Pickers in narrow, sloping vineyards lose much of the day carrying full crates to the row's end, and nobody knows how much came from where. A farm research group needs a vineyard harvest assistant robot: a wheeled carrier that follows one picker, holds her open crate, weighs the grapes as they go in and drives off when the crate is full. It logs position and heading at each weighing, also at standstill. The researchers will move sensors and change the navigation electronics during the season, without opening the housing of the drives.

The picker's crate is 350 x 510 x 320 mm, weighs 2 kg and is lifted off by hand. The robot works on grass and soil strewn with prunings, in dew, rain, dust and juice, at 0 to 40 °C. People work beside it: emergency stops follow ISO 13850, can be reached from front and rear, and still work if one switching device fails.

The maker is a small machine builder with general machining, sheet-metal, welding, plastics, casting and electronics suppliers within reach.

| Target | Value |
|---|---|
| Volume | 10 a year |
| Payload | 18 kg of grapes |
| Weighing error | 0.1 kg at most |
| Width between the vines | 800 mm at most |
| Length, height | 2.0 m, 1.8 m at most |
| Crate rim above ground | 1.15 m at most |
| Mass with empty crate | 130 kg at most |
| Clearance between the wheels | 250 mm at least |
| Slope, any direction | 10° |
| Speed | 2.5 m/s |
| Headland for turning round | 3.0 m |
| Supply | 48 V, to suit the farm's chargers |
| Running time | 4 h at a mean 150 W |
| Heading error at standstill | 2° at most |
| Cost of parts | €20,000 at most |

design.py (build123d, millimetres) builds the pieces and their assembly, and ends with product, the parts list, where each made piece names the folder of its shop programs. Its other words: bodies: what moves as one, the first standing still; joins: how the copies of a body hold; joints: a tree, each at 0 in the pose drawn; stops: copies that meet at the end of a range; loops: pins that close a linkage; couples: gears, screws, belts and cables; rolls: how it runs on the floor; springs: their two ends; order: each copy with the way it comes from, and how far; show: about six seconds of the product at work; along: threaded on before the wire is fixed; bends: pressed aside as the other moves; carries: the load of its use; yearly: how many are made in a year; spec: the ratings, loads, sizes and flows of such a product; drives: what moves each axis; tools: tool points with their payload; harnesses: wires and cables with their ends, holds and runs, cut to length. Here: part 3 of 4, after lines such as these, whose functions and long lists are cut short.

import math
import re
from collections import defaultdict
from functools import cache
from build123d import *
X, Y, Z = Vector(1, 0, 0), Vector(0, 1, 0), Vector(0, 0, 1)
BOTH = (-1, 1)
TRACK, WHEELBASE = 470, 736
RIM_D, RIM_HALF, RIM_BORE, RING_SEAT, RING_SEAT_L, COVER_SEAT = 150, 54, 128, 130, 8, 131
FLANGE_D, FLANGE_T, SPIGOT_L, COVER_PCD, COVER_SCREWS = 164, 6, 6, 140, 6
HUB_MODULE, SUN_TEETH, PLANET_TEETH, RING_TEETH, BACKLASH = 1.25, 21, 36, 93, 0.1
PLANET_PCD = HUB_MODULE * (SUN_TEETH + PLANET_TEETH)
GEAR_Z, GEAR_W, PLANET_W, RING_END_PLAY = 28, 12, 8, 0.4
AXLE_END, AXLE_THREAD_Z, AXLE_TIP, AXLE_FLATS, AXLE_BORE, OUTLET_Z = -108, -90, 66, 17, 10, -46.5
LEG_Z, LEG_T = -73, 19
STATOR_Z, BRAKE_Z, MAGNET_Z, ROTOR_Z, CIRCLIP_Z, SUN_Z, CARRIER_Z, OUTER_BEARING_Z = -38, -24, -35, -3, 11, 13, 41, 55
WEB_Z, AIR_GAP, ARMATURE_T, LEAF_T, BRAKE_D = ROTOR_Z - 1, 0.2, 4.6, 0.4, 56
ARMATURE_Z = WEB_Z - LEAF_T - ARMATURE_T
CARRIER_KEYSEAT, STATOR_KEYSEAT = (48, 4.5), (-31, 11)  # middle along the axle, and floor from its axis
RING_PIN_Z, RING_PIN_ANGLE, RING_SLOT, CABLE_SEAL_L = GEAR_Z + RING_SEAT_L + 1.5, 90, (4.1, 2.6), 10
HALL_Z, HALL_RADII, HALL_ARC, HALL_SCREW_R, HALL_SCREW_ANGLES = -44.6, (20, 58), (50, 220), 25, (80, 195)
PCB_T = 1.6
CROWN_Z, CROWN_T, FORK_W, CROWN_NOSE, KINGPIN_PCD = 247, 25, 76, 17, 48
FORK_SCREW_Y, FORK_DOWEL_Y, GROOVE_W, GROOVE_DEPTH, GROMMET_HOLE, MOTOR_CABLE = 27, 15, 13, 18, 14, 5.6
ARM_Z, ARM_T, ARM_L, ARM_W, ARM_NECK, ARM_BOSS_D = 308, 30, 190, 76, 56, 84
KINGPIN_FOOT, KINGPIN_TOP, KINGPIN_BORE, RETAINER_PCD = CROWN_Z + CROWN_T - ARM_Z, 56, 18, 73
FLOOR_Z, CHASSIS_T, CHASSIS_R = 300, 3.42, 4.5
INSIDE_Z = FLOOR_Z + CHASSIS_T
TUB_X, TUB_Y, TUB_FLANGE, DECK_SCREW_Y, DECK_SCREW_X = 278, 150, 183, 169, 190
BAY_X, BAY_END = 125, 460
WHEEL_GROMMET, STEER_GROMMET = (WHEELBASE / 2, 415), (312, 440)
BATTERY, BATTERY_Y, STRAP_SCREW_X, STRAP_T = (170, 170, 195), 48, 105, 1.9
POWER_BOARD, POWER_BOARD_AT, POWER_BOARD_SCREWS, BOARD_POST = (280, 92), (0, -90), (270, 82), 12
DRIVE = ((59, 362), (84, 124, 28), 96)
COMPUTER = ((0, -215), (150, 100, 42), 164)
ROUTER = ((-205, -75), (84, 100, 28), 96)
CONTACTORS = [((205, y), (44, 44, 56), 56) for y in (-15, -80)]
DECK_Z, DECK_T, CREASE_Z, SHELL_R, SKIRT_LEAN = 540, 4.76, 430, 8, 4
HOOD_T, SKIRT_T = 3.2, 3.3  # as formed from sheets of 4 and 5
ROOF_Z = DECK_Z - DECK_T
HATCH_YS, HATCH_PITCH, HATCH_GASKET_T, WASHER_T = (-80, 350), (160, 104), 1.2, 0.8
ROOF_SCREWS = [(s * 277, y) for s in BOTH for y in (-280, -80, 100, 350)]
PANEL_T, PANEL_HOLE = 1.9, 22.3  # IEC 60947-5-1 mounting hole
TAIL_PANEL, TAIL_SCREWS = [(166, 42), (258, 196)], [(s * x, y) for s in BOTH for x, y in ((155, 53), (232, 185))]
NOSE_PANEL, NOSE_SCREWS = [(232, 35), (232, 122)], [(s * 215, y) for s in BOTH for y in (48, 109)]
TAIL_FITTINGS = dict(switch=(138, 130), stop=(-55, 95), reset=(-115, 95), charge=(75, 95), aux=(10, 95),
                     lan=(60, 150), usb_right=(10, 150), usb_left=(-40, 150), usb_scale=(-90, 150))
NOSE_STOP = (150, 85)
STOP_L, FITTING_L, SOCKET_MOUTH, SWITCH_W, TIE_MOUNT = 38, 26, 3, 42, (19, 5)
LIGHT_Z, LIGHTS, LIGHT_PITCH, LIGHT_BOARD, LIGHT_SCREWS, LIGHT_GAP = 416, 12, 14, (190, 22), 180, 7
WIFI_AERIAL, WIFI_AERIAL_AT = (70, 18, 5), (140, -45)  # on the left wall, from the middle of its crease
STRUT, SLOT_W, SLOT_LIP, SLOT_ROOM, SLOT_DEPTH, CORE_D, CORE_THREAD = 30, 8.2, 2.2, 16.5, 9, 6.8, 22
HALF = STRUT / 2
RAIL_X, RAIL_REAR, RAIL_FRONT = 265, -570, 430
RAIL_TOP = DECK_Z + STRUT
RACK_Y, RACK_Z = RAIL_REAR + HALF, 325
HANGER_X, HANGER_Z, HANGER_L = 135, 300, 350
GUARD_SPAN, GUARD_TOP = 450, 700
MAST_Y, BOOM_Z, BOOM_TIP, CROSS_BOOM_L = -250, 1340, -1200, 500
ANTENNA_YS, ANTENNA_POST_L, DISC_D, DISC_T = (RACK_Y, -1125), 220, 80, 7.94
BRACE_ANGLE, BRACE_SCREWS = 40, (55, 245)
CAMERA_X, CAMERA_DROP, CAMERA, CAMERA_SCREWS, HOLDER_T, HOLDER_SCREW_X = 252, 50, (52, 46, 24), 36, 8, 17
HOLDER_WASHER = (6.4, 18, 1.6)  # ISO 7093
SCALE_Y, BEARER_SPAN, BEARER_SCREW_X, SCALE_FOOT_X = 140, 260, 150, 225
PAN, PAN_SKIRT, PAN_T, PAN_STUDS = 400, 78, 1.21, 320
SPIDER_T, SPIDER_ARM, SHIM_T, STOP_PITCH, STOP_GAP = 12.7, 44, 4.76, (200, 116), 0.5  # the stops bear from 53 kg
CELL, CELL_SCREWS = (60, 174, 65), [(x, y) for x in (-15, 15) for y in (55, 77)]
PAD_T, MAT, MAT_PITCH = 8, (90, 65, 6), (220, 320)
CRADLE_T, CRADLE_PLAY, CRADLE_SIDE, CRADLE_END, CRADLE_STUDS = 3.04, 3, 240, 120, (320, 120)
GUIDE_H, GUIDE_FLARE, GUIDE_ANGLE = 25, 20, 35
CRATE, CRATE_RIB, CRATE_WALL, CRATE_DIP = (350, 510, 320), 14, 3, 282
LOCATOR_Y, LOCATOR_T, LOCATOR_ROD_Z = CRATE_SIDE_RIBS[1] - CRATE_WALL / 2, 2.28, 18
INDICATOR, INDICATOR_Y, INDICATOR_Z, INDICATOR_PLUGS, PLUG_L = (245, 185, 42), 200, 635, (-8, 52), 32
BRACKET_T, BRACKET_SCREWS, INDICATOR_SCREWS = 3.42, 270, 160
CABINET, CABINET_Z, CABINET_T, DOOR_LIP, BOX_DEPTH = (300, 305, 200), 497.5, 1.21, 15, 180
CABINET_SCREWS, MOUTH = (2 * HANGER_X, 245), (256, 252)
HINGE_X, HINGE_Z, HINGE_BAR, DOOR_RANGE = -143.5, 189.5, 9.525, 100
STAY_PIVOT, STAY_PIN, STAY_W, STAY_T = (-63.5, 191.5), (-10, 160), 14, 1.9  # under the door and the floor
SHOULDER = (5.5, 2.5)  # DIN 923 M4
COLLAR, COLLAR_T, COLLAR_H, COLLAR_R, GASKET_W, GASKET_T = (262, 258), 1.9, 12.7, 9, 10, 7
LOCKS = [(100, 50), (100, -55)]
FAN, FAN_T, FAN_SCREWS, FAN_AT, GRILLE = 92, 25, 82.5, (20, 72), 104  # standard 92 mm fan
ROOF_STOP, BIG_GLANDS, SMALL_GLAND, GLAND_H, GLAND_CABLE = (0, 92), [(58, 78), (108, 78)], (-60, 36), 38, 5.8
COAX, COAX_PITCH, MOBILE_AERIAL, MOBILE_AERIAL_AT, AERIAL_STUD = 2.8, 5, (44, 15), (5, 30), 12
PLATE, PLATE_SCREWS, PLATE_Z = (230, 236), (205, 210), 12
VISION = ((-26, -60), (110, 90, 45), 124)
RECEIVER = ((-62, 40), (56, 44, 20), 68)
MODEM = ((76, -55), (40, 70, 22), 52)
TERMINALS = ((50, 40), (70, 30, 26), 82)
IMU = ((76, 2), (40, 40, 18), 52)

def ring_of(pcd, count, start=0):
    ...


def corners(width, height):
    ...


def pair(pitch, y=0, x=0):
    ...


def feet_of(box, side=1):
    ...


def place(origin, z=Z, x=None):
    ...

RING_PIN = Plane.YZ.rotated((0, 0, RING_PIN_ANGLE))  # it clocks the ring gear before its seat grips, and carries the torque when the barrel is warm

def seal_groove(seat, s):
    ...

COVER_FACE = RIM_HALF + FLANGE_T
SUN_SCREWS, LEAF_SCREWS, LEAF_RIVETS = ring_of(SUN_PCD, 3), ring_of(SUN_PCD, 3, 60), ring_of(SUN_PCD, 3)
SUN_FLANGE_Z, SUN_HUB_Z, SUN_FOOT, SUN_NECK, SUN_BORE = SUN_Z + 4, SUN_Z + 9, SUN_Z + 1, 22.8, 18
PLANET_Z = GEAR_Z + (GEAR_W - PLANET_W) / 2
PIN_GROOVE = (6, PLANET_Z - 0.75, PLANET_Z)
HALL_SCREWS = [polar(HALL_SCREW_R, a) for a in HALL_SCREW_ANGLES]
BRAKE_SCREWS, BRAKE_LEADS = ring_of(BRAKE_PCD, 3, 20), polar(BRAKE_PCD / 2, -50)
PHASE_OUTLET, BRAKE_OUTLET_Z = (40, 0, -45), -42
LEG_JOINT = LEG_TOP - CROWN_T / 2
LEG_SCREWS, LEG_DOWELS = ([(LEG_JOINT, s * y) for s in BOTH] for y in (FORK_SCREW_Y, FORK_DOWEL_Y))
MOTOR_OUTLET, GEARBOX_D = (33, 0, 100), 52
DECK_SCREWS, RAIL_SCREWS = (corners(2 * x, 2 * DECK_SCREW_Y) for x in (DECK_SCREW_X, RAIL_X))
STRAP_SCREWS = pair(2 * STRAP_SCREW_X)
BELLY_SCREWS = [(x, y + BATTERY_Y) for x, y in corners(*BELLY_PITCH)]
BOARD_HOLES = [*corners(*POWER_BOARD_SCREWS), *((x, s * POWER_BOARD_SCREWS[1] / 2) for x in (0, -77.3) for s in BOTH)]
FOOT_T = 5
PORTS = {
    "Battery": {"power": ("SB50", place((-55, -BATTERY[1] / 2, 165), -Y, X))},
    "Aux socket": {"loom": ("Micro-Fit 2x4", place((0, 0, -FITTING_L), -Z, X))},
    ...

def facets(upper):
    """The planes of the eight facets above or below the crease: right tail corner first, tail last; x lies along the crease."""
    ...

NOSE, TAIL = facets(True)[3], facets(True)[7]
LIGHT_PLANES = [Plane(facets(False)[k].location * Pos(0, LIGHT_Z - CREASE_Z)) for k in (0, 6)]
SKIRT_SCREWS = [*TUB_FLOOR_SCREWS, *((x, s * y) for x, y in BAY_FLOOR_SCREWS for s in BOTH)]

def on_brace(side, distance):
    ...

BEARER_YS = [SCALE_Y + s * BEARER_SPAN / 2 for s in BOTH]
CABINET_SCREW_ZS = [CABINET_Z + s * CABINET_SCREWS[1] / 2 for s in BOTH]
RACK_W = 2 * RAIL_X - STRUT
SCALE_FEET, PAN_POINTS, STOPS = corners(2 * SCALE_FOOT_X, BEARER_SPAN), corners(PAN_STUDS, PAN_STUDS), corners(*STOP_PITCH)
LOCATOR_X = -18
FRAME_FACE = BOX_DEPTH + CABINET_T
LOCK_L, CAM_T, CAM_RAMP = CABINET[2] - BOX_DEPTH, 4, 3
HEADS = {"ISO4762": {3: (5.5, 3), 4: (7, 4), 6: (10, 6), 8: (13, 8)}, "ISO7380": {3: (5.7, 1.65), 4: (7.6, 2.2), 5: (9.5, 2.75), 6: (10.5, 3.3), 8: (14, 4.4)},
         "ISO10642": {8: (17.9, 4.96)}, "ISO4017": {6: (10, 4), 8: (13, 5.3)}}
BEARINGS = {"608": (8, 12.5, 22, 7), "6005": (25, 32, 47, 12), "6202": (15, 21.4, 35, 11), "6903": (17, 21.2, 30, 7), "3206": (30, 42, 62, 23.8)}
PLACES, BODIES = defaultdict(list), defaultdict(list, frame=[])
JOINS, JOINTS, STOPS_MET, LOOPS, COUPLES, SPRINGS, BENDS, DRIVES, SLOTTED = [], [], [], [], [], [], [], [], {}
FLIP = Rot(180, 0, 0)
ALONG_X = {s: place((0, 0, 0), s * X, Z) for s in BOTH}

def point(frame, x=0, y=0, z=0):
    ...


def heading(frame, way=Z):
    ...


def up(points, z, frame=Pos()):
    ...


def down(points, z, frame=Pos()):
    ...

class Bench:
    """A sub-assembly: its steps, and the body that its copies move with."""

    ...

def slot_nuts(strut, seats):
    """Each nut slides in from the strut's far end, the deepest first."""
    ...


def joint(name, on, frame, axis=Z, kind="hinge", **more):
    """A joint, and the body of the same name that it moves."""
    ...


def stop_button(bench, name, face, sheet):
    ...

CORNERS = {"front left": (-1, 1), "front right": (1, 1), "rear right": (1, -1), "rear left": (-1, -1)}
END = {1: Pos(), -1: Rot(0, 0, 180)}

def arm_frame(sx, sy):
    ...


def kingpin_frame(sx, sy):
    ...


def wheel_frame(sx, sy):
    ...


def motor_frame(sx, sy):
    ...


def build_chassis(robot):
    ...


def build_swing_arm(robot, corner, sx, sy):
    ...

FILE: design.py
def build_wheel(robot, corner, sx, sy):
    steer, wheel, rotor_body, armature_body = (f"{corner} {n}" for n in ("steering", "wheel", "rotor", "brake"))
    w, k = wheel_frame(sx, sy), kingpin_frame(sx, sy)
    outboard, at = Vector(heading(w)), lambda z: w * Pos(0, 0, z)
    hub = Bench(f"{corner} hub", steer)
    axle = hub.put("Axle", w)
    key = lambda z, floor: hub.put("Key 5x5x14", w * Pos(floor, 0, z), X)
    hub.put("Cable seal", at(AXLE_END), -Z, press=axle)
    key(*STATOR_KEYSEAT)
    hub.put("Stator", w, press=axle)
    brake = hub.put("Brake", at(BRAKE_Z))
    hub.each("Cap screw M3x10", down(BRAKE_SCREWS, -28, w))
    hub.put("Hall board", at(HALL_Z), -Z)
    hub.each("Cap screw M3x10", down(HALL_SCREWS, HALL_Z, w))

    rotor = Bench(f"{corner} rotor cup", rotor_body)
    cup = rotor.put("Rotor cup", w)
    magnets = rotor.put("Magnet ring", at(MAGNET_Z), -Z, glue=cup)
    for z in (ROTOR_Z, ROTOR_Z + BEARINGS["6903"][3]):
        rotor.bearing("6903", at(z), Z, cup, steer)
    leaf, armature = rotor.copy("Brake spring", at(WEB_Z - LEAF_T)), rotor.copy("Brake armature", at(ARMATURE_Z), armature_body)
    rotor.step([leaf, armature], -outboard)
    rotor.each("Button screw M3x8", down(LEAF_SCREWS, WEB_Z - LEAF_T, w))
    hub.mount(rotor, outboard)
    hub.put("Circlip 17", at(CIRCLIP_Z), snap=axle)
    pinion = Bench(f"{corner} sun in its flange", rotor_body)
    sun = pinion.put("Sun gear", w, press=pinion.put("Sun flange", w))
    hub.mount(pinion, outboard)
    hub.each("Button screw M4x12", up(SUN_SCREWS, SUN_FLANGE_Z, w), Z, rotor_body)

    gears, planets = Bench(f"{corner} planet carrier", steer), []
    carrier = gears.put("Planet carrier", w)
    for n in range(3):
        p, body = w * Rot(0, 0, 120 * n) * Pos(PLANET_PCD / 2, 0, 0), f"{corner} planet {n + 1}"
        gears.put("Planet pin", p, -Z, press=carrier)
        planet = Bench(f"{body} with its bearing", body)
        planets.append(planet.put("Planet", p * Pos(0, 0, PLANET_Z) * Rot(0, 0, 180 / PLANET_TEETH)))
        planet.bearing("608", p * Pos(0, 0, PLANET_Z), -Z, planets[-1], steer)
        gears.mount(planet, -outboard)
        gears.put("E-clip 6", p * Pos(0, 0, PIN_GROOVE[1]) * END[-1], -X)
        joint(body, steer, p * Pos(0, 0, PLANET_Z))
        COUPLES.append({"follows": body, "drive": wheel, "ratio": RING_TEETH / PLANET_TEETH, "between": [planets[-1], axle.replace("Axle", "Ring gear")]})
    key(*CARRIER_KEYSEAT)
    hub.mount(gears, outboard)

    inner = Bench(f"{corner} inner cover", wheel)
    cover = inner.put("Inner cover", w)
    inner.put("Lip seal", at(-70.5), press=cover)
    inner.bearing("6005", at(-RIM_HALF - BEARINGS["6005"][3]), Z, cover, steer)
    inner.put("O-ring 125", at(sum(seal_groove(RIM_BORE, -1)[1:]) / 2))
    hub.mount(inner, -outboard)
    rim = Bench(f"{corner} rim", wheel)
    barrel = rim.put("Rim barrel", w)
    rim.put("Dowel 4x12", w * RING_PIN.location * Pos(0, RING_PIN_Z, RIM_D / 2 - 0.4) * FLIP, -Z, press=barrel)
    rim.put("Ring gear", at(GEAR_Z), press=barrel)
    rim.put("Tyre", w, press=barrel)
    hub.mount(rim, outboard, 140)
    hub.each("Button screw M5x16", down(ring_of(COVER_PCD, COVER_SCREWS), -COVER_FACE, w), Z, wheel)
    outer = Bench(f"{corner} outer cover", wheel)
    cover = outer.put("Outer cover", w)
    outer.bearing("6202", at(OUTER_BEARING_Z), -Z, cover, steer)
    outer.put("O-ring 128", at(sum(seal_groove(COVER_SEAT, 1)[1:]) / 2), -Z)
    hub.mount(outer, outboard)
    hub.each("Button screw M5x16", up(ring_of(COVER_PCD, COVER_SCREWS), COVER_FACE, w), Z, wheel)

    back = at(LEG_Z - LEG_T)
    hub.put("Support washer", at(LEG_Z) * FLIP)
    leg = hub.put("Fork leg", back, -Z)
    hub.put("Washer M20", back * FLIP)
    hub.put("Axle nut", back * FLIP * Pos(0, 0, 3))  # tightened to 100 N m
    hub.put("Grommet", back * Pos(LEG_JOINT, 0, 0) * FLIP, press=leg)
    crown = robot.put("Fork crown", k * Pos(0, 0, CROWN_Z - ARM_Z), -Z, steer)
    robot.each("Cap screw M6x25", down(ring_of(KINGPIN_PCD, 4, 45), CROWN_Z - ARM_Z + 7, k), Z, steer)
    robot.each("Dowel 5x20", down(LEG_DOWELS, LEG_Z + 10, w), Z, steer, press=crown)
    robot.mount(hub, path=[list(outboard * -12), heading(k, sx * sy * 300 * Y)])
    robot.each("Cap screw M8x35", down(LEG_SCREWS, 0, back), Z, steer)

    joint(wheel, steer, w, sx * Z)
    joint(rotor_body, steer, w)
    joint(armature_body, rotor_body, at(ARMATURE_Z), kind="slide", range=[-AIR_GAP, 0], flexes=leaf, holds_by=[leaf, armature])
    STOPS_MET.extend({"joint": armature_body, "at": lift, "between": [armature, other]} for lift, other in ((-AIR_GAP, brake), (0, leaf)))
    BENDS.append([leaf, armature])
    for couple in COUPLES[-3:]:
        couple["ratio"] *= sx
    COUPLES.append({"follows": rotor_body, "drive": f"{corner} planet 1", "ratio": -PLANET_TEETH / SUN_TEETH, "between": [sun, planets[0]]})
    # 3.4 N m, 6 at its peak, at 1085 rpm through 93:21 at 93 %. The four brakes hold 680 N, three times the laden pull on 10 degrees.
    DRIVES.append({"joint": wheel, "by": [axle.replace("Axle", "Stator"), magnets], "rated": 14, "peak": 25, "speed": 1460, "brake": True})


def fit_box(bench, piece, box, frame, fixing="Lock nut M4"):
    bench.put(piece, frame * Pos(*box[0]))
    bench.each(fixing, up(feet_of(box), FOOT_T, frame))


FLOOR = Pos(0, 0, INSIDE_Z)
POWER_FRAME = Pos(*POWER_BOARD_AT, FLOOR_Z + BOARD_POST)
LIGHT_FRAMES = [plane.location * Pos(0, 0, -SKIRT_T - LIGHT_GAP - PCB_T) for plane in LIGHT_PLANES]
WIFI_FRAME = facets(False)[5].location * Pos(*WIFI_AERIAL_AT, -SKIRT_T) * FLIP


def drive_frame(sx, sy):
    return FLOOR * Pos(sx * DRIVE[0][0], sy * DRIVE[0][1]) * END[sy]


def on_bay_wall(sx, y, z):
    return Pos(sx * (BAY_X - CHASSIS_T), y, z) * ALONG_X[-sx]


# Cable tie mounts, by the copy that they stick to; the leads run along their y
STUCK_TO = {
    "Chassis tub-1": {"tub left": FLOOR * Pos(-132, 50), "tub right": FLOOR * Pos(132, 40), "bus": FLOOR * Pos(158, 20),
                      "enable": FLOOR * Pos(-156, 20)},
    "Chassis bay-1": {"front left": FLOOR * Pos(-95, 220), "front right": FLOOR * Pos(95, 220), "nose": on_bay_wall(-1, 210, 458)},
    "Chassis bay-2": {"rear left": FLOOR * Pos(-100, -215), "rear right": FLOOR * Pos(100, -215), "switch": on_bay_wall(1, -225, 450),
                      "left lights": on_bay_wall(-1, -350, 365), "right lights": on_bay_wall(1, -350, 365)},
    "Deck plate-1": {"cell": Pos(-150, -35, DECK_Z) * Rot(0, 0, -90), "indicator": Pos(-200, -225, DECK_Z)},
}
TIE_MOUNTS = {name: frame for mounts in STUCK_TO.values() for name, frame in mounts.items()}


def stick_tie_mounts(bench, *hosts):
    for host in hosts:
        for frame in STUCK_TO[host].values():
            bench.put("Tie mount", frame, glue=host)


def build_electrics(robot):
    stick_tie_mounts(robot, "Chassis tub-1", "Chassis bay-1", "Chassis bay-2")
    pack, seat = Bench("battery on its plate"), Pos(0, BATTERY_Y, FLOOR_Z)
    plate = pack.put("Belly plate", seat * Pos(0, 0, -CHASSIS_T))
    pack.each("Clinch nut M6", down(STRAP_SCREWS, -CHASSIS_T, seat), press=plate)
    pack.put("Battery tray", seat)
    battery = pack.put("Battery", seat * Pos(0, 0, STRAP_T))
    pack.put("Battery pad", seat * Pos(0, 0, STRAP_T + BATTERY[2]), glue=battery)
    pack.put("Battery strap", seat * Pos(0, 0, STRAP_T))
    pack.each("Button screw M6x12", up(STRAP_SCREWS, 2 * STRAP_T, seat))
    robot.mount(pack, -Z, 220)
    robot.each("Button screw M6x12", down(BELLY_SCREWS, FLOOR_Z - CHASSIS_T))
    robot.put("Power board", POWER_FRAME)
    robot.each("Button screw M3x8", up(BOARD_HOLES, PCB_T, POWER_FRAME))
    for piece, box in (("Computer", COMPUTER), ("Router", ROUTER), *(("Contactor", box) for box in CONTACTORS)):
        fit_box(robot, piece, box, FLOOR)
    for sx, sy in CORNERS.values():
        fit_box(robot, "Servo drive", ((0, 0), *DRIVE[1:]), drive_frame(sx, sy))


def build_skirt(robot):
    bench = Bench("lower shell")
    skirt = bench.put("Skirt", Pos())
    bench.put("Seam seal", Pos(), glue=skirt)
    bench.put("Wi-Fi aerial", WIFI_FRAME, glue=skirt)
    for plane, board in zip(LIGHT_PLANES, LIGHT_FRAMES):
        bench.put("Light lens", plane.location, glue=skirt)
        bench.each("Button screw M3x20", up(pair(LIGHT_SCREWS), 0, plane.location))
        bench.each("Spacer 3x7", up(pair(LIGHT_SCREWS), PCB_T, board), -Z)
        bench.put("Light board", board, -Z)
        bench.each("Lock nut M3", down(pair(LIGHT_SCREWS), 0, board))
    robot.mount(bench, -Z, 170)
    robot.each("Large washer M4", down(SKIRT_SCREWS, FLOOR_Z - SKIRT_T))
    robot.each("Button screw M4x10", down(SKIRT_SCREWS, FLOOR_Z - SKIRT_T - 1))
    for n, side in enumerate(CORNERS.values(), 1):  # each is stretched over its kingpin's flange
        gaiter = robot.put("Well gaiter", arm_frame(*side) * Pos(0, 0, FLOOR_Z - SKIRT_T - ARM_Z), -Z, glue=skirt)
        BENDS.extend([gaiter, f"{piece}-{n}"] for piece in ("Kingpin", "Fork crown"))


def on_tail(fitting):
    return TAIL.location * Pos(*TAIL_FITTINGS[fitting], PANEL_T)


NOSE_STOP_FRAME = NOSE.location * Pos(*NOSE_STOP, PANEL_T)

def build_deck(robot):
    deck = Bench("deck")
    stick_tie_mounts(deck, deck.put("Deck plate", Pos(0, 0, ROOF_Z)))
    deck.strut("Front post", (0, MAST_Y, DECK_Z), Z, X, Z)
    deck.each("Button screw M8x20", down([(0, MAST_Y)], ROOF_Z))
    for s in BOTH:
        along = Vector(s * math.cos(math.radians(BRACE_ANGLE)), math.sin(math.radians(BRACE_ANGLE)))
        brace = deck.strut("Mast brace", (*on_brace(s, 0), DECK_Z + HALF), along, s * along.cross(Z), Z)
        screws = [on_brace(s, d) for d in BRACE_SCREWS]
        slot_nuts(brace, [place((x, y, DECK_Z), -Z, along) for x, y in screws])
        deck.each("Button screw M6x12", down(screws, ROOF_Z))
    for y in BEARER_YS:
        bearer = deck.strut("Scale bearer", (1 - RACK_W / 2, y, DECK_Z + HALF), X, Z, Z)
        slot_nuts(bearer, down(pair(2 * BEARER_SCREW_X, y), DECK_Z) + up(pair(2 * SCALE_FOOT_X, y), RAIL_TOP))
        deck.each("Button screw M6x12", down(pair(2 * BEARER_SCREW_X, y), ROOF_Z))
    deck.put("Hood", Pos(), -Z)  # deck and panels are bedded on it in non-setting sealant, which isn't drawn
    deck.each("Washer M4", down(ROOF_SCREWS, ROOF_Z - HOOD_T))
    deck.each("Button screw M4x8", down(ROOF_SCREWS, ROOF_Z - HOOD_T - WASHER_T))

    tail, nose = Bench("tail panel"), Bench("nose panel")
    tail.put("Tail panel", TAIL.location)  # each fitting comes with a sealing washer under its flange, which isn't drawn
    stop_button(tail, "tail stop", on_tail("stop"), PANEL_T)
    for piece, fitting in (("Reset button", "reset"), ("Charge socket", "charge"), ("Aux socket", "aux"), ("LAN socket", "lan"),
                           ("USB socket", "usb_left"), ("USB socket", "usb_right"), ("USB socket", "usb_scale")):
        tail.put(piece, on_tail(fitting))
        tail.put("Panel nut M22", on_tail(fitting) * Pos(0, 0, -PANEL_T) * FLIP)
    switch = tail.put("Main switch", on_tail("switch"), -Z)
    tail.put("Panel nut M22", on_tail("switch"))
    knob = tail.put("Switch knob", on_tail("switch"), Z, "main switch")
    joint("main switch", "frame", on_tail("switch"), range=[0, 90], holds_by=[switch, knob])
    nose.put("Nose panel", NOSE.location)
    stop_button(nose, "nose stop", NOSE_STOP_FRAME, PANEL_T)
    panels = ((tail, TAIL, TAIL_SCREWS), (nose, NOSE, NOSE_SCREWS))
    for _, plane, screws in panels:
        deck.each("Bonded nut", down(screws, -HOOD_T, plane.location), glue="Hood-1")
    robot.mount(deck, Z, 120)
    robot.each("Button screw M6x16", up(DECK_SCREWS, DECK_Z))
    for bench, plane, screws in panels:  # their leads are drawn out through the hood's windows and plugged on outside
        robot.mount(bench, plane.z_dir)
        robot.each("Button screw M4x10", up(screws, PANEL_T, plane.location))
    for seat in up([(0, y) for y in HATCH_YS], DECK_Z):
        robot.put("Hatch gasket", seat, glue="Deck plate-1")
        robot.each("Washer M4", up(corners(*HATCH_PITCH), 0, seat))
        robot.put("Hatch", seat * Pos(0, 0, WASHER_T))
        robot.each("Button screw M4x10", up(corners(*HATCH_PITCH), WASHER_T + CHASSIS_T, seat))


SCALE = Pos(0, SCALE_Y, RAIL_TOP)
CELL_FRAME = SCALE * Pos(0, 0, SPIDER_T + SHIM_T)
FRAME_Z = SPIDER_T + 2 * SHIM_T + CELL[2]
PAN_TOP = FRAME_Z + SPIDER_T + PAD_T + PAN_T


def build_scale(robot):
    scale = Bench("scale")
    scale.put("Load cell", CELL_FRAME)
    scale.put("Cell shim", CELL_FRAME * Pos(0, 0, CELL[2]))
    scale.put("Weighing frame", SCALE * Pos(0, 0, FRAME_Z))
    scale.each("Cap screw M6x30", up(CELL_SCREWS, FRAME_Z + SPIDER_T, SCALE))
    scale.each("Pan pad", up(PAN_POINTS, FRAME_Z + SPIDER_T, SCALE))
    top = Bench("pan with its studs")
    pan = top.put("Scale pan", SCALE * Pos(0, 0, PAN_TOP))
    top.each("Stud M6x30", down(PAN_POINTS, PAN_TOP, SCALE), -Z, press=pan)
    guides = Bench("cradle with its studs")
    cradle = guides.put("Crate cradle", SCALE * Pos(0, 0, PAN_TOP))
    guides.each("Stud M4x15", down(corners(*CRADLE_STUDS), PAN_TOP + CRADLE_T, SCALE), -Z, press=cradle)
    top.mount(guides)
    top.each("Lock nut M4", down(corners(*CRADLE_STUDS), PAN_TOP - PAN_T, SCALE))
    top.each("Pan mat", up(corners(*MAT_PITCH), PAN_TOP, SCALE), glue=pan)
    scale.mount(top)
    scale.each("Lock nut M6", down(PAN_POINTS, FRAME_Z, SCALE))
    scale.put("Cell shim", SCALE * Pos(0, 0, SPIDER_T) * END[-1], -Z)
    base = Bench("scale base with its stops")
    base.put("Scale base", SCALE)
    base.each("Overload stop", down(STOPS, FRAME_Z - STOP_GAP - 100, SCALE))
    base.each("Nut M8", up(STOPS, SPIDER_T, SCALE))
    scale.mount(base, -Z)
    scale.each("Cap screw M6x30", down(CELL_SCREWS, 0, SCALE * END[-1]))
    robot.mount(scale)
    robot.each("Cap screw M6x20", up(SCALE_FEET, SPIDER_T, SCALE))


BRACKET_FRAME = place((-RAIL_X - HALF, INDICATOR_Y, GUARD_TOP - HALF), -X, -Y)
INDICATOR_FRAME = place((-RAIL_X - HALF - BRACKET_T, INDICATOR_Y, INDICATOR_Z), -X, -Y)
PLUG_FRAMES = [INDICATOR_FRAME * place((x, INDICATOR[1] / 2 + 6, INDICATOR[2] / 2), Y) for x in INDICATOR_PLUGS]


def build_frame(robot):
    rails, guards, drops = {}, {}, {}
    for s in BOTH:
        x = s * RAIL_X
        rails[s] = robot.strut("Deck rail", (x, RAIL_REAR, DECK_Z + HALF), Y, Z, Z)
        robot.each("Cap screw M6x35", up([(x, e * DECK_SCREW_Y) for e in BOTH], RAIL_TOP - SLOT_DEPTH))
        for e in BOTH:
            y = SCALE_Y + e * GUARD_SPAN / 2
            post = robot.strut("Guard post", (x, y, RAIL_TOP), Z, e * Y, Z)
            robot.gusset((x, y - e * HALF, RAIL_TOP), rails[s], -e * Y, post, Z)
        guards[s] = robot.strut("Guard rail", (x, SCALE_Y + HALF - GUARD_SPAN / 2, GUARD_TOP - HALF), Y, Z, Z)
        for e in BOTH:
            robot.put("Cap screw M8x40", place((x, SCALE_Y + e * (GUARD_SPAN / 2 + HALF - SLOT_DEPTH), GUARD_TOP - HALF), e * Y))
            seat = Pos(x, SCALE_Y + e * LOCATOR_Y, GUARD_TOP) * END[s]
            slot_nuts(guards[s], [seat])
            locator = robot.put("Locator", seat)
            robot.put("Button screw M6x10", seat * Pos(0, 0, LOCATOR_T))
            rod = lambda u, way: seat * Pos(u, 0, LOCATOR_ROD_Z) * ALONG_X[way]
            bolt = Bench(f"bolt of {locator}")  # its head faces a rib from the edge of the cradle's mouth, and only meets a crate that tips
            bolt.put("Locating bolt", rod(CRATE[0] / 2 + CRADLE_PLAY + GUIDE_FLARE + HEADS["ISO4017"][6][1] - RAIL_X, -1))
            bolt.put("Nut M6", rod(LOCATOR_X, -1), -Z)
            robot.mount(bolt, -s * X)
            robot.put("Nut M6", rod(LOCATOR_X + LOCATOR_T, 1))
            if s < 0:
                robot.put("Locator grip", seat * Pos(LOCATOR_X + LOCATOR_T / 2, 0, 30), press=locator)
        drops[s] = robot.strut("Drop post", (x, RACK_Y, RACK_Z + HALF), Z, X, -Y)
        robot.put("Cap screw M8x40", Pos(x, RACK_Y, RAIL_TOP - SLOT_DEPTH))

    bench = Bench("indicator")
    case, display = bench.unit("Indicator", "Display", INDICATOR_FRAME, None)
    bench.put("Indicator bracket", BRACKET_FRAME, -Z)
    bench.each("Button screw M6x12", down(pair(INDICATOR_SCREWS), -BRACKET_T, INDICATOR_FRAME))
    bench.each("Round plug", PLUG_FRAMES)
    slot_nuts(guards[-1], up(pair(BRACKET_SCREWS), 0, BRACKET_FRAME))
    robot.mount(bench, -X)
    robot.each("Button screw M6x10", up(pair(BRACKET_SCREWS), BRACKET_T, BRACKET_FRAME))

    bench = Bench("rear post on its crossbar")
    upper = bench.strut("Upper crossbar", (-RACK_W / 2, RACK_Y, DECK_Z + HALF), X, Y, Z)
    post = bench.strut("Rear post", (0, RACK_Y, RAIL_TOP), Z, X, Z)
    bench.put("Cap screw M8x40", Pos(0, RACK_Y, DECK_Z + SLOT_DEPTH) * FLIP)
    for s in BOTH:
        bench.gusset((s * HALF, RACK_Y, RAIL_TOP), upper, s * X, post, Z)
    robot.mount(bench, -Y)
    for s in BOTH:
        robot.gusset((s * RACK_W / 2, RACK_Y + HALF, DECK_Z + HALF), upper, -s * X, rails[s], Y)
    lower = robot.strut("Lower crossbar", (-RAIL_X - HALF, RACK_Y, RACK_Z), X, -Z, -Y)
    robot.each("Cap screw M8x40", down(pair(2 * RAIL_X, RACK_Y), RACK_Z - HALF + SLOT_DEPTH))
    for s in BOTH:
        robot.gusset((s * RACK_W / 2, RACK_Y, RACK_Z + HALF), lower, -s * X, drops[s], Z)


BOX = place((0, RAIL_REAR - STRUT, CABINET_Z), -Y, X)
PLATE_FRAME = BOX * Pos(0, 0, PLATE_Z + DECK_T)


def on_roof(x, z):
    return BOX * place((x, CABINET[1] / 2, z), Y, X)


def under_floor(x, z):
    return BOX * place((x, -CABINET[1] / 2, z), -Y, X)


def on_cheek(s):
    return BOX * place((s * CABINET[0] / 2, *FAN_AT), s * X, Y)


def build_cabinet(robot):
    box = Bench("cabinet")
    cabinet = box.put("Cabinet", BOX)
    box.each("Clinch nut M6", up(corners(*CABINET_SCREWS), CABINET_T, BOX), press=cabinet)
    box.put("Clinch nut M4", under_floor(*STAY_PIN) * Pos(0, 0, -CABINET_T) * FLIP, press=cabinet)
    frame = box.put("Door frame", BOX * Pos(0, 0, BOX_DEPTH), weld=cabinet)  # TIG, as are the corners
    box.put("Door collar", BOX * Pos(0, 0, FRAME_FACE), weld=frame)
    top = CABINET[1] / 2 - CABINET_T - 0.2
    box.each("Hinge block", up([(HINGE_X, s * (top - HINGE_BAR / 2)) for s in BOTH], FRAME_FACE, BOX), weld=frame)
    box.each("Standoff M4x12", up(corners(*PLATE_SCREWS), 0, BOX), -Z, press=cabinet)
    plate = Bench("mounting plate")
    plate.put("Mounting plate", BOX * Pos(0, 0, PLATE_Z))
    for piece, unit in (("Vision computer", VISION), ("Satellite receiver", RECEIVER), ("Modem", MODEM), ("Terminal block", TERMINALS), ("Inertial sensor", IMU)):
        fit_box(plate, piece, unit, PLATE_FRAME, "Button screw M4x10")
    box.mount(plate, -Y)
    box.each("Button screw M4x10", up(corners(*PLATE_SCREWS), 0, PLATE_FRAME))
    for s in BOTH:
        box.put("Fan", on_cheek(s) * Pos(0, 0, -CABINET_T) * FLIP)
        box.by_way_of([-s * 22, 0, 0], [0, -CABINET[2], 0])
        box.put("Fan grille", on_cheek(s))
        box.each("Button screw M4x35", up(corners(FAN_SCREWS, FAN_SCREWS), 3, on_cheek(s)))
        box.each("Lock nut M4", down(corners(FAN_SCREWS, FAN_SCREWS), -CABINET_T - FAN_T, on_cheek(s)))
    stop_button(box, "cabinet stop", on_roof(*ROOF_STOP), CABINET_T)
    box.put("Mobile aerial", on_roof(*MOBILE_AERIAL_AT))
    box.put("Aerial nut", on_roof(*MOBILE_AERIAL_AT) * Pos(0, 0, -CABINET_T) * FLIP)
    for size, spot in (("M32", BIG_GLANDS[0]), ("M32", BIG_GLANDS[1]), ("M20", SMALL_GLAND)):
        box.put(f"Gland {size}", on_roof(*spot))
        box.put(f"Gland nut {size}", on_roof(*spot) * Pos(0, 0, -CABINET_T) * FLIP)
        box.by_way_of([0, 0, -45], [-math.copysign(10, spot[0]), 0, 0], [0, -CABINET[2], 0])
    for s in BOTH:
        x = s * HANGER_X
        hanger = box.strut("Hanger", (x, RAIL_REAR - HALF, HANGER_Z), Z, Y, Y)
        box.each("Cap screw M6x30", [place((x, RAIL_REAR - SLOT_DEPTH, z), Y) for z in CABINET_SCREW_ZS])
        slot_nuts(hanger, [place((x, RAIL_REAR, DECK_Z + HALF), Y, Z)])
        slot_nuts("Lower crossbar-1", [place((x, RAIL_REAR, RACK_Z), -Y, X)])
    robot.mount(box, -Y)
    for way, z in ((-1, RACK_Z), (1, DECK_Z + HALF)):
        seats = [place((s * HANGER_X, RAIL_REAR + way * (STRUT - SLOT_DEPTH), z), way * Y) for s in BOTH]
        robot.each("Lock washer M6", seats)
        robot.each("Cap screw M6x30", [seat * Pos(0, 0, 1.6) for seat in seats])
    for n, s in enumerate(BOTH, 1):
        robot.gusset((s * (HANGER_X + HALF), RAIL_REAR, RACK_Z), "Lower crossbar-1", s * X, f"Hanger-{n}", -Y)


def build_door(robot):
    leaf = Bench("door with its locks", "door")
    door = leaf.put("Door", BOX)
    pivot, pin = under_floor(*STAY_PIVOT), under_floor(*STAY_PIN)
    leaf.put("Clinch nut M4", pivot * Pos(0, 0, -CABINET_T) * FLIP, press=door)
    gasket = leaf.put("Door gasket", BOX * Pos(0, 0, CABINET[2] - CABINET_T - GASKET_T), -Z, glue=door)
    BENDS.append([gasket, "Door collar-1"])
    for name, spot in zip(("upper lock", "lower lock"), LOCKS):
        face = BOX * Pos(*spot, CABINET[2])
        lock = leaf.unit("Lock", "Lock insert", face, name)
        leaf.put("Panel nut M22", face * Pos(0, 0, -CABINET_T) * FLIP)
        leaf.put("Lock cam", face * Pos(0, 0, -LOCK_L - CAM_T), -Z, name)
        leaf.put("Button screw M6x10", face * Pos(0, 0, -LOCK_L - CAM_T) * FLIP, Z, name)
        joint(name, "door", face, range=[0, 90], holds_by=lock)
    robot.mount(leaf, path=[[-8, 0, 0], [0, -60, 0]])
    for s, hinge in zip(BOTH, ("Hinge block-1", "Hinge block-2")):
        robot.put("Hinge pin", BOX * place((HINGE_X, s * (CABINET[1] / 2 + 1), HINGE_Z), -s * Y), -Z, press=hinge)
    for seat, body in ((pivot, "door"), (pin, "frame")):
        robot.put("Washer M4", seat, Z, body)
    along = (pin.position - pivot.position).normalized()
    stay = robot.put("Door stay", place(point(pivot, z=WASHER_T + SHOULDER[1] - STAY_T - 0.1), -Z, along), Z, "door stay")
    for seat, body in ((pivot, "door"), (pin, "frame")):
        screw = robot.put("Shoulder screw", seat * Pos(0, 0, WASHER_T + SHOULDER[1]), Z, body)
    joint("door", "frame", BOX * Pos(HINGE_X, 0, HINGE_Z), -Y, range=[0, DOOR_RANGE], after={"upper lock": 90, "lower lock": 90}, holds_by="hand")
    joint("door stay", "door", pivot)
    LOOPS.append({"between": ["door stay", "frame"], "at": point(pin), "axis": list(Z), "type": "slot", "along": list(along)})
    STOPS_MET.append({"joint": "door", "at": DOOR_RANGE, "between": [stay, screw]})


BOOM_TOP = BOOM_Z + STRUT
ANTENNA_FRAMES = [Pos(0, y, BOOM_TOP + ANTENNA_POST_L + DISC_T) * Rot(0, 0, -90) for y in ANTENNA_YS]
HOLDER_FRAMES = {s: place((s * CAMERA_X, MAST_Y + HALF, BOOM_TOP + HALF), -Y, X) for s in BOTH}
STRAP_ZS, RAIL_STRAP_Y = (690, 1240), -490
BAND_FRAMES = [place((0, y, BOOM_Z + HALF), Y, Z) for y in (-1020, -630)]


def build_mast(robot):
    boom = robot.strut("Long boom", (0, BOOM_TIP, BOOM_Z + HALF), Y, Z, Z)
    robot.put("Cap screw M8x40", Pos(0, RACK_Y, BOOM_TOP - SLOT_DEPTH))
    cross = robot.strut("Cross boom", (-CROSS_BOOM_L / 2, MAST_Y, BOOM_TOP + HALF), X, Z, Z)
    robot.put("Cap screw M8x70", Pos(0, MAST_Y, BOOM_TOP + STRUT - SLOT_DEPTH))
    robot.gusset((0, MAST_Y - HALF, BOOM_Z), boom, -Y, "Front post-1", -Z)
    for s, holder in HOLDER_FRAMES.items():
        robot.gusset((0, RACK_Y + s * HALF, BOOM_Z), boom, s * Y, "Rear post-1", -Z)
        robot.gusset((s * HALF, MAST_Y, BOOM_TOP), cross, s * X, boom, -Z, "Black gusset")
        robot.put("End cap", Pos(s * CROSS_BOOM_L / 2, MAST_Y, BOOM_TOP + HALF) * ALONG_X[s], press=cross)
        screw = holder * Pos(-s * HOLDER_SCREW_X, 0, 0) * FLIP
        slot_nuts(cross, [screw])
        robot.put("Camera holder", holder, -Z)
        robot.put("Large washer M6", screw * Pos(0, 0, HOLDER_T))
        robot.put("Cap screw M6x18", screw * Pos(0, 0, HOLDER_T + HOLDER_WASHER[2]))
        robot.put("Camera", holder * Pos(0, -CAMERA_DROP))
        robot.each("Cap screw M4x14", down(pair(CAMERA_SCREWS, -CAMERA_DROP), -HOLDER_T, holder))
    for y, antenna in zip(ANTENNA_YS, ANTENNA_FRAMES):
        post = robot.strut("Antenna post", (0, y, BOOM_TOP), Z, Y, Z)
        robot.gusset((0, y + HALF, BOOM_TOP), boom, Y, post, Z)
        disc = robot.put("Antenna disc", antenna * Pos(0, 0, -DISC_T))
        robot.put("Countersunk screw M8x25", antenna * Pos(0, 0, -0.25))
        robot.unit("Antenna magnet", "Antenna", antenna, None, magnet=disc)
    for piece, seats, strut in (("Rail strap", [place((RAIL_X, RAIL_STRAP_Y, DECK_Z + HALF), Y, Z)], "Deck rail-2"), ("Boom band", BAND_FRAMES, boom),
                                ("Cable strap", [Pos(0, MAST_Y, z) for z in STRAP_ZS], "Front post-1")):
        for seat in seats:
            robot.steps.append({"put": [robot.copy(piece, seat, tie=strut)], "in_place": "wound"})


ROBOT = Bench("robot")
CRATE_FRAME = SCALE * Pos(0, 0, PAN_TOP + MAT[2])


def build_robot():
    build_chassis(ROBOT)
    for corner, side in CORNERS.items():
        build_swing_arm(ROBOT, corner, *side)
    build_electrics(ROBOT)
    build_skirt(ROBOT)
    for corner, side in CORNERS.items():
        build_wheel(ROBOT, corner, *side)
    for build in (build_deck, build_scale, build_frame, build_cabinet, build_mast, build_door):
        build(ROBOT)
    ROBOT.put("Crate", CRATE_FRAME, Z, "crate")
    joint("crate", "frame", CRATE_FRAME, kind="slide", range=[0, 150], loose=True)


# ---------------------------------------------------------------- wiring
# +48V      battery, 60 A fuse F1, main switch: 53 A with all eight motors at their rating; charge socket through 10 A F7, with the
#           main switch on; converters through 3 A F6
# DRIVE1-4  +48V through two contactors in series and 15 A fuses F2-F5: 12.5 A for each corner's servo drive
# +12V      converter U2, 3 A fuse F9: computer 1.25 A, router 0.4 A, two light boards 0.15 A; stop circuit 0.5 A through 1 A F10
# +12V_AUX  converter U1, 3 A fuse F8, through the aux socket to the cabinet: vision computer 1.6 A with its USB units, two fans 0.35 A
# +5V       from each drive for its Hall board and steering encoder; by USB for inertial sensor, cameras, indicator, receiver and modem
# Each drive has two channels: hub motor, Hall board and brake on the wheel cable, steering motor and encoder on the steering cable.
# The computer commands the drives over CAN. Each of the three stop buttons opens two chains: A, from +12 V, drops the first contactor,
# and B, from ground, the second. Either cuts all four drives, and the brakes close. Reset works only through both contactors' mirror
# contacts. The drives then charge through 22 ohms for half a second, before the second contactor closes and ENABLE frees them.
HARNESSES = []
# Free length of each stretch between two ends or holds, in the order of the runs; the four corners share theirs
CUT_LENGTHS = {
    "wheel cable": [21, 37, 31, 35, 37, 122, 88, 35, 390, 90, 36, 45], "steering cable": [105, 150], "front left drive supply": [395, 200, 150],
    "front right drive supply": [160, 210, 150], "rear right drive supply": [165, 155], "rear left drive supply": [285, 155],
    "CAN to rear left": [115], "CAN across the rear": [95], "CAN to the front": [415, 370], "CAN across the front": [95],
    "CAN to the power board": [375, 175], "battery lead": [215], "contactor 1 lead": [300], "contactor 2 lead": [220], "contactor coils": [85, 165, 85],
    "computer supply": [130], "router supply": [145], "router link": [265], "inertial sensor link": [165], "Wi-Fi lead": [155],
    "right lights": [250, 235], "left lights": [260, 235], "main switch lead": [325, 225], "charge lead": [490], "nose stop lead": [385, 305],
    "tail panel loom": [270, 115, 165, 130], "usb left inside": [200], "usb right inside": [200], "usb scale inside": [200], "lan inside": [200],
    "vision supply": [145], "cabinet stop lead": [115], "left fan lead": [245], "right fan lead": [105], "receiver link": [145], "modem link": [150],
    "mobile aerial lead": [260], "cabinet network": [435, 315], "cabinet supply": [385, 145], "camera leads": [335, 400, 575, 295, 295],
    "antenna leads": [300, 143, 393, 145, 410, 223, 223, 170, 112, 170, 112], "load cell lead": [532, 220], "indicator link": [535, 315],
}


def harness(name, after, ends, holds, runs, **conductors):
    lengths = iter(CUT_LENGTHS.get(name) or CUT_LENGTHS[name.split(" ", 2)[2]])
    for run in runs:
        via = run["via"] if isinstance(run, dict) else run
        via[:] = [*(item for stop in via[:-1] for item in ((stop, next(lengths, 0)) if isinstance(stop, str) else (list(stop),))), via[-1]]
    HARNESSES.append({"name": name, "after": after, "ends": ends, "holds": holds, "runs": runs, **conductors})


def lead(name, after, first, way, last, **conductors):
    """One run from end a to end b; its way is made of points and holds."""
    holds = {f"hold {k + 1}": stop for k, stop in enumerate(s for s in way if isinstance(s, dict))}
    names = iter(holds)
    harness(name, after, {"a": first, "b": last}, holds, [["a", *(next(names) if isinstance(s, dict) else s for s in way), "b"]], **conductors)


def end(copy, by, frame, **more):
    return {"on": copy, "by": by, "at": point(frame), "out": heading(frame), "row": heading(frame, X), **more}


def port(copy, name, **more):
    piece, number = copy.rsplit("-", 1)
    plug, frame = PORTS[piece][name]
    return end(copy, plug, PLACES[piece][int(number) - 1] * frame, keyed="labelled", **more)


def outlet(reference):
    return {"board": "Power board-1", "ref": reference, "keyed": "labelled"}


def behind(face, depth=FITTING_L):
    return face * Pos(0, 0, -depth) * FLIP


def grip(copy, frame, **more):
    return {"by": copy, "at": point(frame), "along": heading(frame), **more}


def tie(copy, at, along):
    return {"tie": copy, "at": list(at), "along": list(along)}


def mount(name):
    frame = TIE_MOUNTS[name]
    return tie(f"Tie mount-{list(TIE_MOUNTS).index(name) + 1}", point(frame, z=TIE_MOUNT[1] + 3), heading(frame, Y))


def two_wires(size, amps, *nets, colours=("red", "black")):
    return [[net, f"a.{pin}", f"b.{pin}", f"{size} {colour}", amps] for pin, (net, colour) in enumerate(zip(nets, colours), 1)]


def cable(kind, d, first="a", last="b", **more):
    return [{"kind": kind, "d": d, "from": first, "to": last, **more}]


def numbered(circuits):
    """Cores from pin to like pin, out of net, colour and current."""
    return [[net, str(pin), str(pin), colour, amps] for pin, (net, colour, amps) in enumerate(circuits, 1)]


def cores(amps, **colours):
    return numbered((net, colour, amps) for net, colour in colours.items())


def control_cable(nets, first="a", last="b", skip=0):
    """Cores in the colours of DIN 47100; at the first end they follow so many other pins."""
    colours = ("white", "brown", "green", "yellow", "grey", "pink", "blue", "red")
    return cable(f"{len(nets)}x0.25 cable", {2: 4.2, 4: 4.8, 8: GLAND_CABLE}[len(nets)], first, last,
                 cores=[[net, str(pin + skip), str(pin), colour, 1 if net in ("+12V_AUX", "GND") else 0.3] for pin, (net, colour) in enumerate(zip(nets, colours), 1)])


def two_cores(amps, *nets):
    return cable("2x0.25 cable", 4.2, cores=cores(amps, **dict(zip(nets, ("brown", "blue")))))


def power_cable(amps, plus):
    """XT plugs have their minus on pin 1."""
    return cable("2x1.5 silicone cable", 6.9, cores=cores(amps, **{"GND": "black", plus: "red"}))


PHASES = (("U", "yellow"), ("V", "green"), ("W", "blue"))
CAN = cable("4x0.14 twisted CAN cable", 3.9, cores=cores(0.05, ENABLE="white", CANH="yellow", CANL="green", GND="black"))
HEAVY, FULL_LOAD = "AWG8 silicone", 53
AUX_NETS = ("+12V_AUX", "+12V_AUX", "GND", "GND", "A2", "B2", "A3", "B3")
BASE_FITTED = "Servo drive-4"


def wire_corner(n, corner, sx, sy):
    w, k, drive = wheel_frame(sx, sy), kingpin_frame(sx, sy), f"Servo drive-{n}"
    here = lambda x, y, z: (sx * x, sy * y, z)
    wall = lambda spot: place(here(BAY_X - 2, *spot), -sx * X)
    fitted = {"after": f"@{corner} hub"}
    halls = (("+5V", "red"), ("GND", "black"), ("HA", "yellow"), ("HB", "green"), ("HC", "blue"))
    circuits = [*((net, f"stator.{pin}", 1, colour, 8.5) for pin, (net, colour) in enumerate(PHASES, 1)),
                *((net, f"hall.{pin}", 0.14, colour, 0.02) for pin, (net, colour) in enumerate(halls, 1)),
                ("BRAKE+", "brake.1", 0.14, "white", 0.2), ("BRAKE-", "brake.2", 0.14, "brown", 0.2)]
    plugs = [f"phases.{pin}" for pin in range(1, 4)] + [f"signals.{pin}" for pin in range(1, 8)]
    # The jacket ends in the crown, sealed round its cores by an adhesive-lined shrink boot, which isn't drawn
    # From there the cores run loose in a braid, which bears the steering's twist in the kingpin.
    # Both plugs pass the kingpin and the holes of the split grommets, so that a wheel comes away with its cable.
    harness(f"{corner} wheel cable", f"Hall board-{n}",
            {"stator": end(f"Stator-{n}", "lead", w * place(PHASE_OUTLET, -X, Y), pitch=2),
             "hall": {"board": f"Hall board-{n}", "ref": "J1", "out": heading(w, Vector(0.75, -0.45, -0.5))},
             "brake": end(f"Brake-{n}", "lead", w * place((*BRAKE_LEADS, BRAKE_OUTLET_Z), X - Z, Y), pitch=1.2),
             "jacket": {"by": "strip", "body": f"{corner} steering", "at": point(w, 0, 0, -66), "along": heading(w, -Z)},
             "crown": {"by": "strip", "body": f"{corner} steering", "at": point(w, LEG_JOINT, 0, -55), "along": heading(w), **fitted},
             **{name: port(drive, name, fitted_in_place=True, **fitted) for name in ("phases", "signals")}},
            {"outlet": {"at": point(w, 19, 0, OUTLET_Z), "along": heading(w, -X)},
             "seal": grip(f"Cable seal-{n}", w * Pos(0, 0, AXLE_END + CABLE_SEAL_L / 2) * FLIP),
             "tie": {**tie(f"Fork leg-{n}", point(w, 75, 0, LEG_Z - LEG_T - MOTOR_CABLE / 2), heading(w, X)), **fitted},
             "leg": grip(f"Grommet-{8 + n}", w * Pos(LEG_JOINT, 0, LEG_Z - LEG_T + 2), **fitted),
             "wall": grip(f"Grommet-{2 * n - 1}", wall(WHEEL_GROMMET), **fitted),
             "fork": {"at": list(here(DRIVE[0][0], 386, 375)), "along": [0, 0, -1], **fitted}},
            [["stator", "outlet"], {"via": ["hall", point(w, 27, 17, -48), point(w, 28, 5, OUTLET_Z), "outlet"], "dressed": True},
             {"via": ["brake", point(w, 24, -15, OUTLET_Z), point(w, 28, -5, OUTLET_Z), "outlet"], "dressed": True},
             ["outlet", point(w, 4, 0, OUTLET_Z - 3), "jacket"],
             ["jacket", "seal", point(w, 20, 0, -128), "tie", point(w, 125, 0, -113), "leg", "crown"],
             {"via": ["crown", point(k, -30, 0, -48), point(k, -4, 0, -43), point(k, 0, 0, -25), point(k, 0, 0, KINGPIN_TOP),
                      here(232, WHEELBASE / 2, 435), here(195, WHEELBASE / 2, 455), here(155, WHEELBASE / 2, 422), "wall", here(78, 376, 406), "fork"],
              "cover": "braid"},
             ["fork", "phases"], ["fork", "signals"]],
            wires=[[net, *ends, f"{size} mm2 PTFE flex {colour}", amps] for pin, ((net, start, size, colour, amps), plug) in enumerate(zip(circuits, plugs), 1)
                   for ends in ((start, f"jacket.{pin}"), (f"crown.{pin}", plug))],
            cables=cable("10x0.14 robot cable", MOTOR_CABLE, "jacket", "crown",
                         cores=numbered((net, f"{colour} {size} mm2", amps) for net, _, size, colour, amps in circuits)))
    encoder = (("+5V", "red"), ("GND", "black"), ("DATA+", "white"), ("DATA-", "brown"))
    circuits = [*((net, f"{colour} 0.34 mm2", 2.5) for net, colour in PHASES), *((net, colour, 0.1) for net, colour in encoder)]
    lead(f"{corner} steering cable", BASE_FITTED, end(f"Steering motor-{n}", "lead", motor_frame(sx, sy) * place(MOTOR_OUTLET, X, Y)),
         [here(166, 335, 458), grip(f"Grommet-{2 * n}", wall(STEER_GROMMET)), here(75, 332, 418)], port(drive, "steering", fitted_in_place=True),
         cables=cable("7x0.14 robot cable", MOTOR_CABLE, cores=numbered(circuits)))


def wire_base():
    supplies = {"front left": (1, [(25, -92, 385), (-70, -100, 385), (-140, -85, 372), (-142, -30, 345), mount("tub left"), (-102, 148, 345), mount("front left"), (-70, 290, 368)]),
                "front right": (4, [(128, -65, 358), mount("tub right"), (102, 148, 345), mount("front right"), (70, 290, 368)]),
                "rear right": (3, [(98, -110, 360), (96, -148, 345), mount("rear right"), (72, -290, 368)]),
                "rear left": (2, [(55, -108, 362), (-40, -122, 362), (-85, -148, 345), mount("rear left"), (-72, -290, 368)])}
    for n, (corner, (rail, way)) in enumerate(supplies.items(), 1):
        lead(f"{corner} drive supply", BASE_FITTED, outlet(f"J{rail + 3}"), way, port(f"Servo drive-{n}", "supply"),
             cables=power_cable(12.5, f"DRIVE{rail}"))
    lead("CAN to rear left", BASE_FITTED, port("Computer-1", "can"), [(-75, -280, 372)], port("Servo drive-4", "can right"), cables=CAN)
    lead("CAN across the rear", BASE_FITTED, port("Servo drive-4", "can left"), [(0, -317, 360)], port("Servo drive-3", "can right"), cables=CAN)
    lead("CAN to the front", BASE_FITTED, port("Servo drive-3", "can left"),
         [(98, -280, 375), (100, -148, 380), (155, -85, 335), mount("bus"), (100, 148, 372), (92, 280, 380)], port("Servo drive-2", "can right"), cables=CAN)
    lead("CAN across the front", BASE_FITTED, port("Servo drive-2", "can left"), [(0, 317, 360)], port("Servo drive-1", "can right"), cables=CAN)
    lead("CAN to the power board", BASE_FITTED, port("Servo drive-1", "can left"), [(-98, 280, 380), (-102, 148, 385), mount("enable"), (-156, -70, 335), (-146, -98, 352)], outlet("J17"), cables=CAN)
    lead("battery lead", BASE_FITTED, outlet("J1"), [(-115, -80, 410), (-95, -112, 450), (-65, -105, 466)], port("Battery-1", "power", amps=70),
         wires=two_wires(HEAVY, FULL_LOAD, "GND", "BAT", colours=("black", "red")))
    first, second = (FLOOR * Pos(*box[0]) for box in CONTACTORS)
    width, _, height = CONTACTORS[0][1]
    for n, (seat, reference, nets, way) in enumerate(((first, "J3", ("+48V", "MID"), [(5, -56, 410), (105, -52, 405), (140, -20, 362)]),
                                                      (second, "J16", ("MID", "DRIVE"), [(38, -66, 385), (110, -78, 388), (148, -80, 358)])), 1):
        lead(f"contactor {n} lead", BASE_FITTED, outlet(reference), way, end(f"Contactor-{n}", "ferrule", seat * place((-width / 2, 0, 46), -X, Y), pitch=14),
             wires=two_wires(HEAVY, FULL_LOAD, *nets, colours=("red", "orange")))
    harness("contactor coils", BASE_FITTED,
            {"board": outlet("J14"), **{name: end(f"Contactor-{n}", "lead", seat * Pos(0, 0, height), pitch=3) for n, (name, seat) in enumerate((("first", first), ("second", second)), 1)}},
            {"fork": {"at": [160, -108, 392], "along": [1, 0, 0]}},
            [{"via": ["board", (128, -114, 370), "fork"], "cover": "ties"}, ["fork", (200, -85, 415), (205, -35, 405), "first"], ["fork", (195, -95, 395), "second"]],
            cables=control_cable(("RUN_A", "GND", "RESET", "MIRROR"), "board", "first")
            + control_cable(("+12V_STOP", "COIL", "MIRROR", "START"), "board", "second", 4))
    lead("computer supply", BASE_FITTED, outlet("J9"), [(47, -135, 365), (46, -170, 385)], port("Computer-1", "supply"), wires=two_wires("AWG22", 1.25, "+12V", "GND"))
    lead("router supply", BASE_FITTED, outlet("J10"), [(-142, -108, 358), (-175, -72, 375)], port("Router-1", "supply"), cables=two_cores(0.4, "+12V", "GND"))
    lead("router link", BASE_FITTED, port("Computer-1", "router"), [(-65, -175, 412), (-100, -145, 425), (-180, -112, 410)], port("Router-1", "lan"), cables=cable("Cat6", 5))
    lead("Wi-Fi lead", "@lower shell", end("Wi-Fi aerial-1", "lead", WIFI_FRAME * place((-WIFI_AERIAL[0] / 2, 0, WIFI_AERIAL[2] / 2), -X, Y)),
         [(-295, -10, 388), (-245, -25, 388)], port("Router-1", "aerial"), cables=cable("coax", COAX))
    for n, (s, side, reference) in enumerate(((1, "right", "J15"), (-1, "left", "J11")), 1):
        lead(f"{side} lights", "@lower shell", outlet(reference),
             [(s * 102, -150, 355), (s * 112, -260, 358), mount(f"{side} lights"), (s * 108, -430, 385), (s * 135, -448, 398), (s * 205, -428, 406)],
             {"board": f"Light board-{n}", "ref": "J1", "out": heading(LIGHT_FRAMES[n - 1], -Z)}, cables=two_cores(0.08, "+12V", "GND"))


def wire_panels():
    lead("main switch lead", BASE_FITTED, outlet("J2"), [(-35, -75, 420), (60, -148, 455), mount("switch"), (85, -330, 452), (72, -385, 470)],
         end("Main switch-1", "ferrule", on_tail("switch") * place((-SWITCH_W / 2, 0, -27), -X, Y), pitch=14),
         wires=two_wires(HEAVY, FULL_LOAD, "FUSED", "+48V", colours=("red", "red")))
    lead("charge lead", BASE_FITTED, outlet("J8"), [(5, -105, 405), (70, -160, 420), (80, -280, 415), (45, -370, 400)],
         end("Charge socket-1", "spade 4.8", behind(on_tail("charge")), pitch=9), cables=power_cable(10, "CHARGE"))
    lead("nose stop lead", BASE_FITTED, outlet("J12"), [(-142, -70, 395), (-112, 40, 440), (-100, 148, 460), mount("nose"), (-100, 275, 450), (-100, 380, 470)],
         end("Stop button-2", "ferrule", behind(NOSE_STOP_FRAME, STOP_L), pitch=5), cables=control_cable(("+12V_STOP", "A1", "GND", "B1")))
    harness("tail panel loom", BASE_FITTED,
            {"board": outlet("J13"), "stop": end("Stop button-1", "ferrule", behind(on_tail("stop"), STOP_L), pitch=5),
             "reset": end("Reset button-1", "spade 2.8", behind(on_tail("reset")), pitch=8), "aux": port("Aux socket-1", "loom")},
            {"fork": {"at": [-15, -335, 385], "along": [0, -1, 0]}},
            [{"via": ["board", (18, -140, 375), (-12, -240, 395), "fork"], "cover": "ties"},
             ["fork", (-40, -385, 405), "stop"], ["fork", (-60, -372, 425), (-100, -400, 432), "reset"], ["fork", (5, -390, 410), "aux"]],
            cables=control_cable(AUX_NETS, "board", "aux") + control_cable(("A1", "A2", "B1", "B2"), "board", "stop", 8)
            + control_cable(("+12V_STOP", "RESET"), "board", "reset", 12))
    for copy, fitting, plug, kind, d in TAIL_LINKS:
        x, socket = TAIL_FITTINGS[fitting][0], port("Computer-1", fitting)
        lead(f"{fitting.replace('_', ' ')} inside", BASE_FITTED, socket, [(socket["at"][0], -258, 415), ((x + socket["at"][0]) / 2, -300, 428)],
             end(copy, plug, behind(on_tail(fitting))), cables=cable(kind, d))


TAIL_LINKS = [("USB socket-1", "usb_left", "USB-A", "USB cable", 3.5), ("USB socket-2", "usb_right", "USB-A", "USB cable", 3.5),
              ("USB socket-3", "usb_scale", "USB-A", "USB cable", 3.5), ("LAN socket-1", "lan", "RJ45", "Cat6", 5)]

def wire_cabinet():
    inside, ready = lambda *p: point(BOX, *p), "Gland nut M20-1"
    lead("vision supply", ready, port("Terminal block-1", "vision"), [inside(22, 20, 90), inside(-5, -25, 100)], port("Vision computer-1", "supply"),
         wires=two_wires("AWG22", 1.6, "+12V_AUX", "GND"))
    lead("cabinet stop lead", ready, port("Terminal block-1", "stop"), [inside(35, 55, 85), inside(8, 85, 92)],
         end("Stop button-3", "ferrule", behind(on_roof(*ROOF_STOP), STOP_L), pitch=5), cables=control_cable(("A2", "A3", "B2", "B3")))
    for n, (s, side, way) in enumerate(((-1, "left", [inside(30, 30, 110), inside(-70, 5, 95)]), (1, "right", [inside(85, 20, 80)])), 1):
        lead(f"{side} fan lead", ready, port("Terminal block-1", f"{side} fan"), way,
             end(f"Fan-{n}", "lead", on_cheek(s) * Pos(-43, s * 25, -CABINET_T - FAN_T) * FLIP, pitch=1.5), cables=two_cores(0.17, "+12V_AUX", "GND"))
    lead("receiver link", ready, port("Vision computer-1", "receiver"), [inside(-64, -25, 115), inside(-62, 18, 105)], port("Satellite receiver-1", "usb"),
         cables=cable("USB cable", 3.5, amps=0.3))
    lead("modem link", ready, port("Vision computer-1", "modem"), [inside(15, -82, 115), inside(60, -65, 105)], port("Modem-1", "usb"), cables=cable("USB cable", 3.5, amps=0.5))
    lead("inertial sensor link", ready, port("Vision computer-1", "imu"), [inside(25, -62, 112), inside(60, -14, 108)], port("Inertial sensor-1", "usb"),
         cables=cable("USB cable", 3.5, amps=0.1))
    lead("mobile aerial lead", ready, end("Mobile aerial-1", "lead", behind(on_roof(*MOBILE_AERIAL_AT), AERIAL_STUD)),
         [inside(0, 70, 35), inside(5, 5, 50), inside(50, -15, 85)], port("Modem-1", "aerial"), cables=cable("coax", COAX))
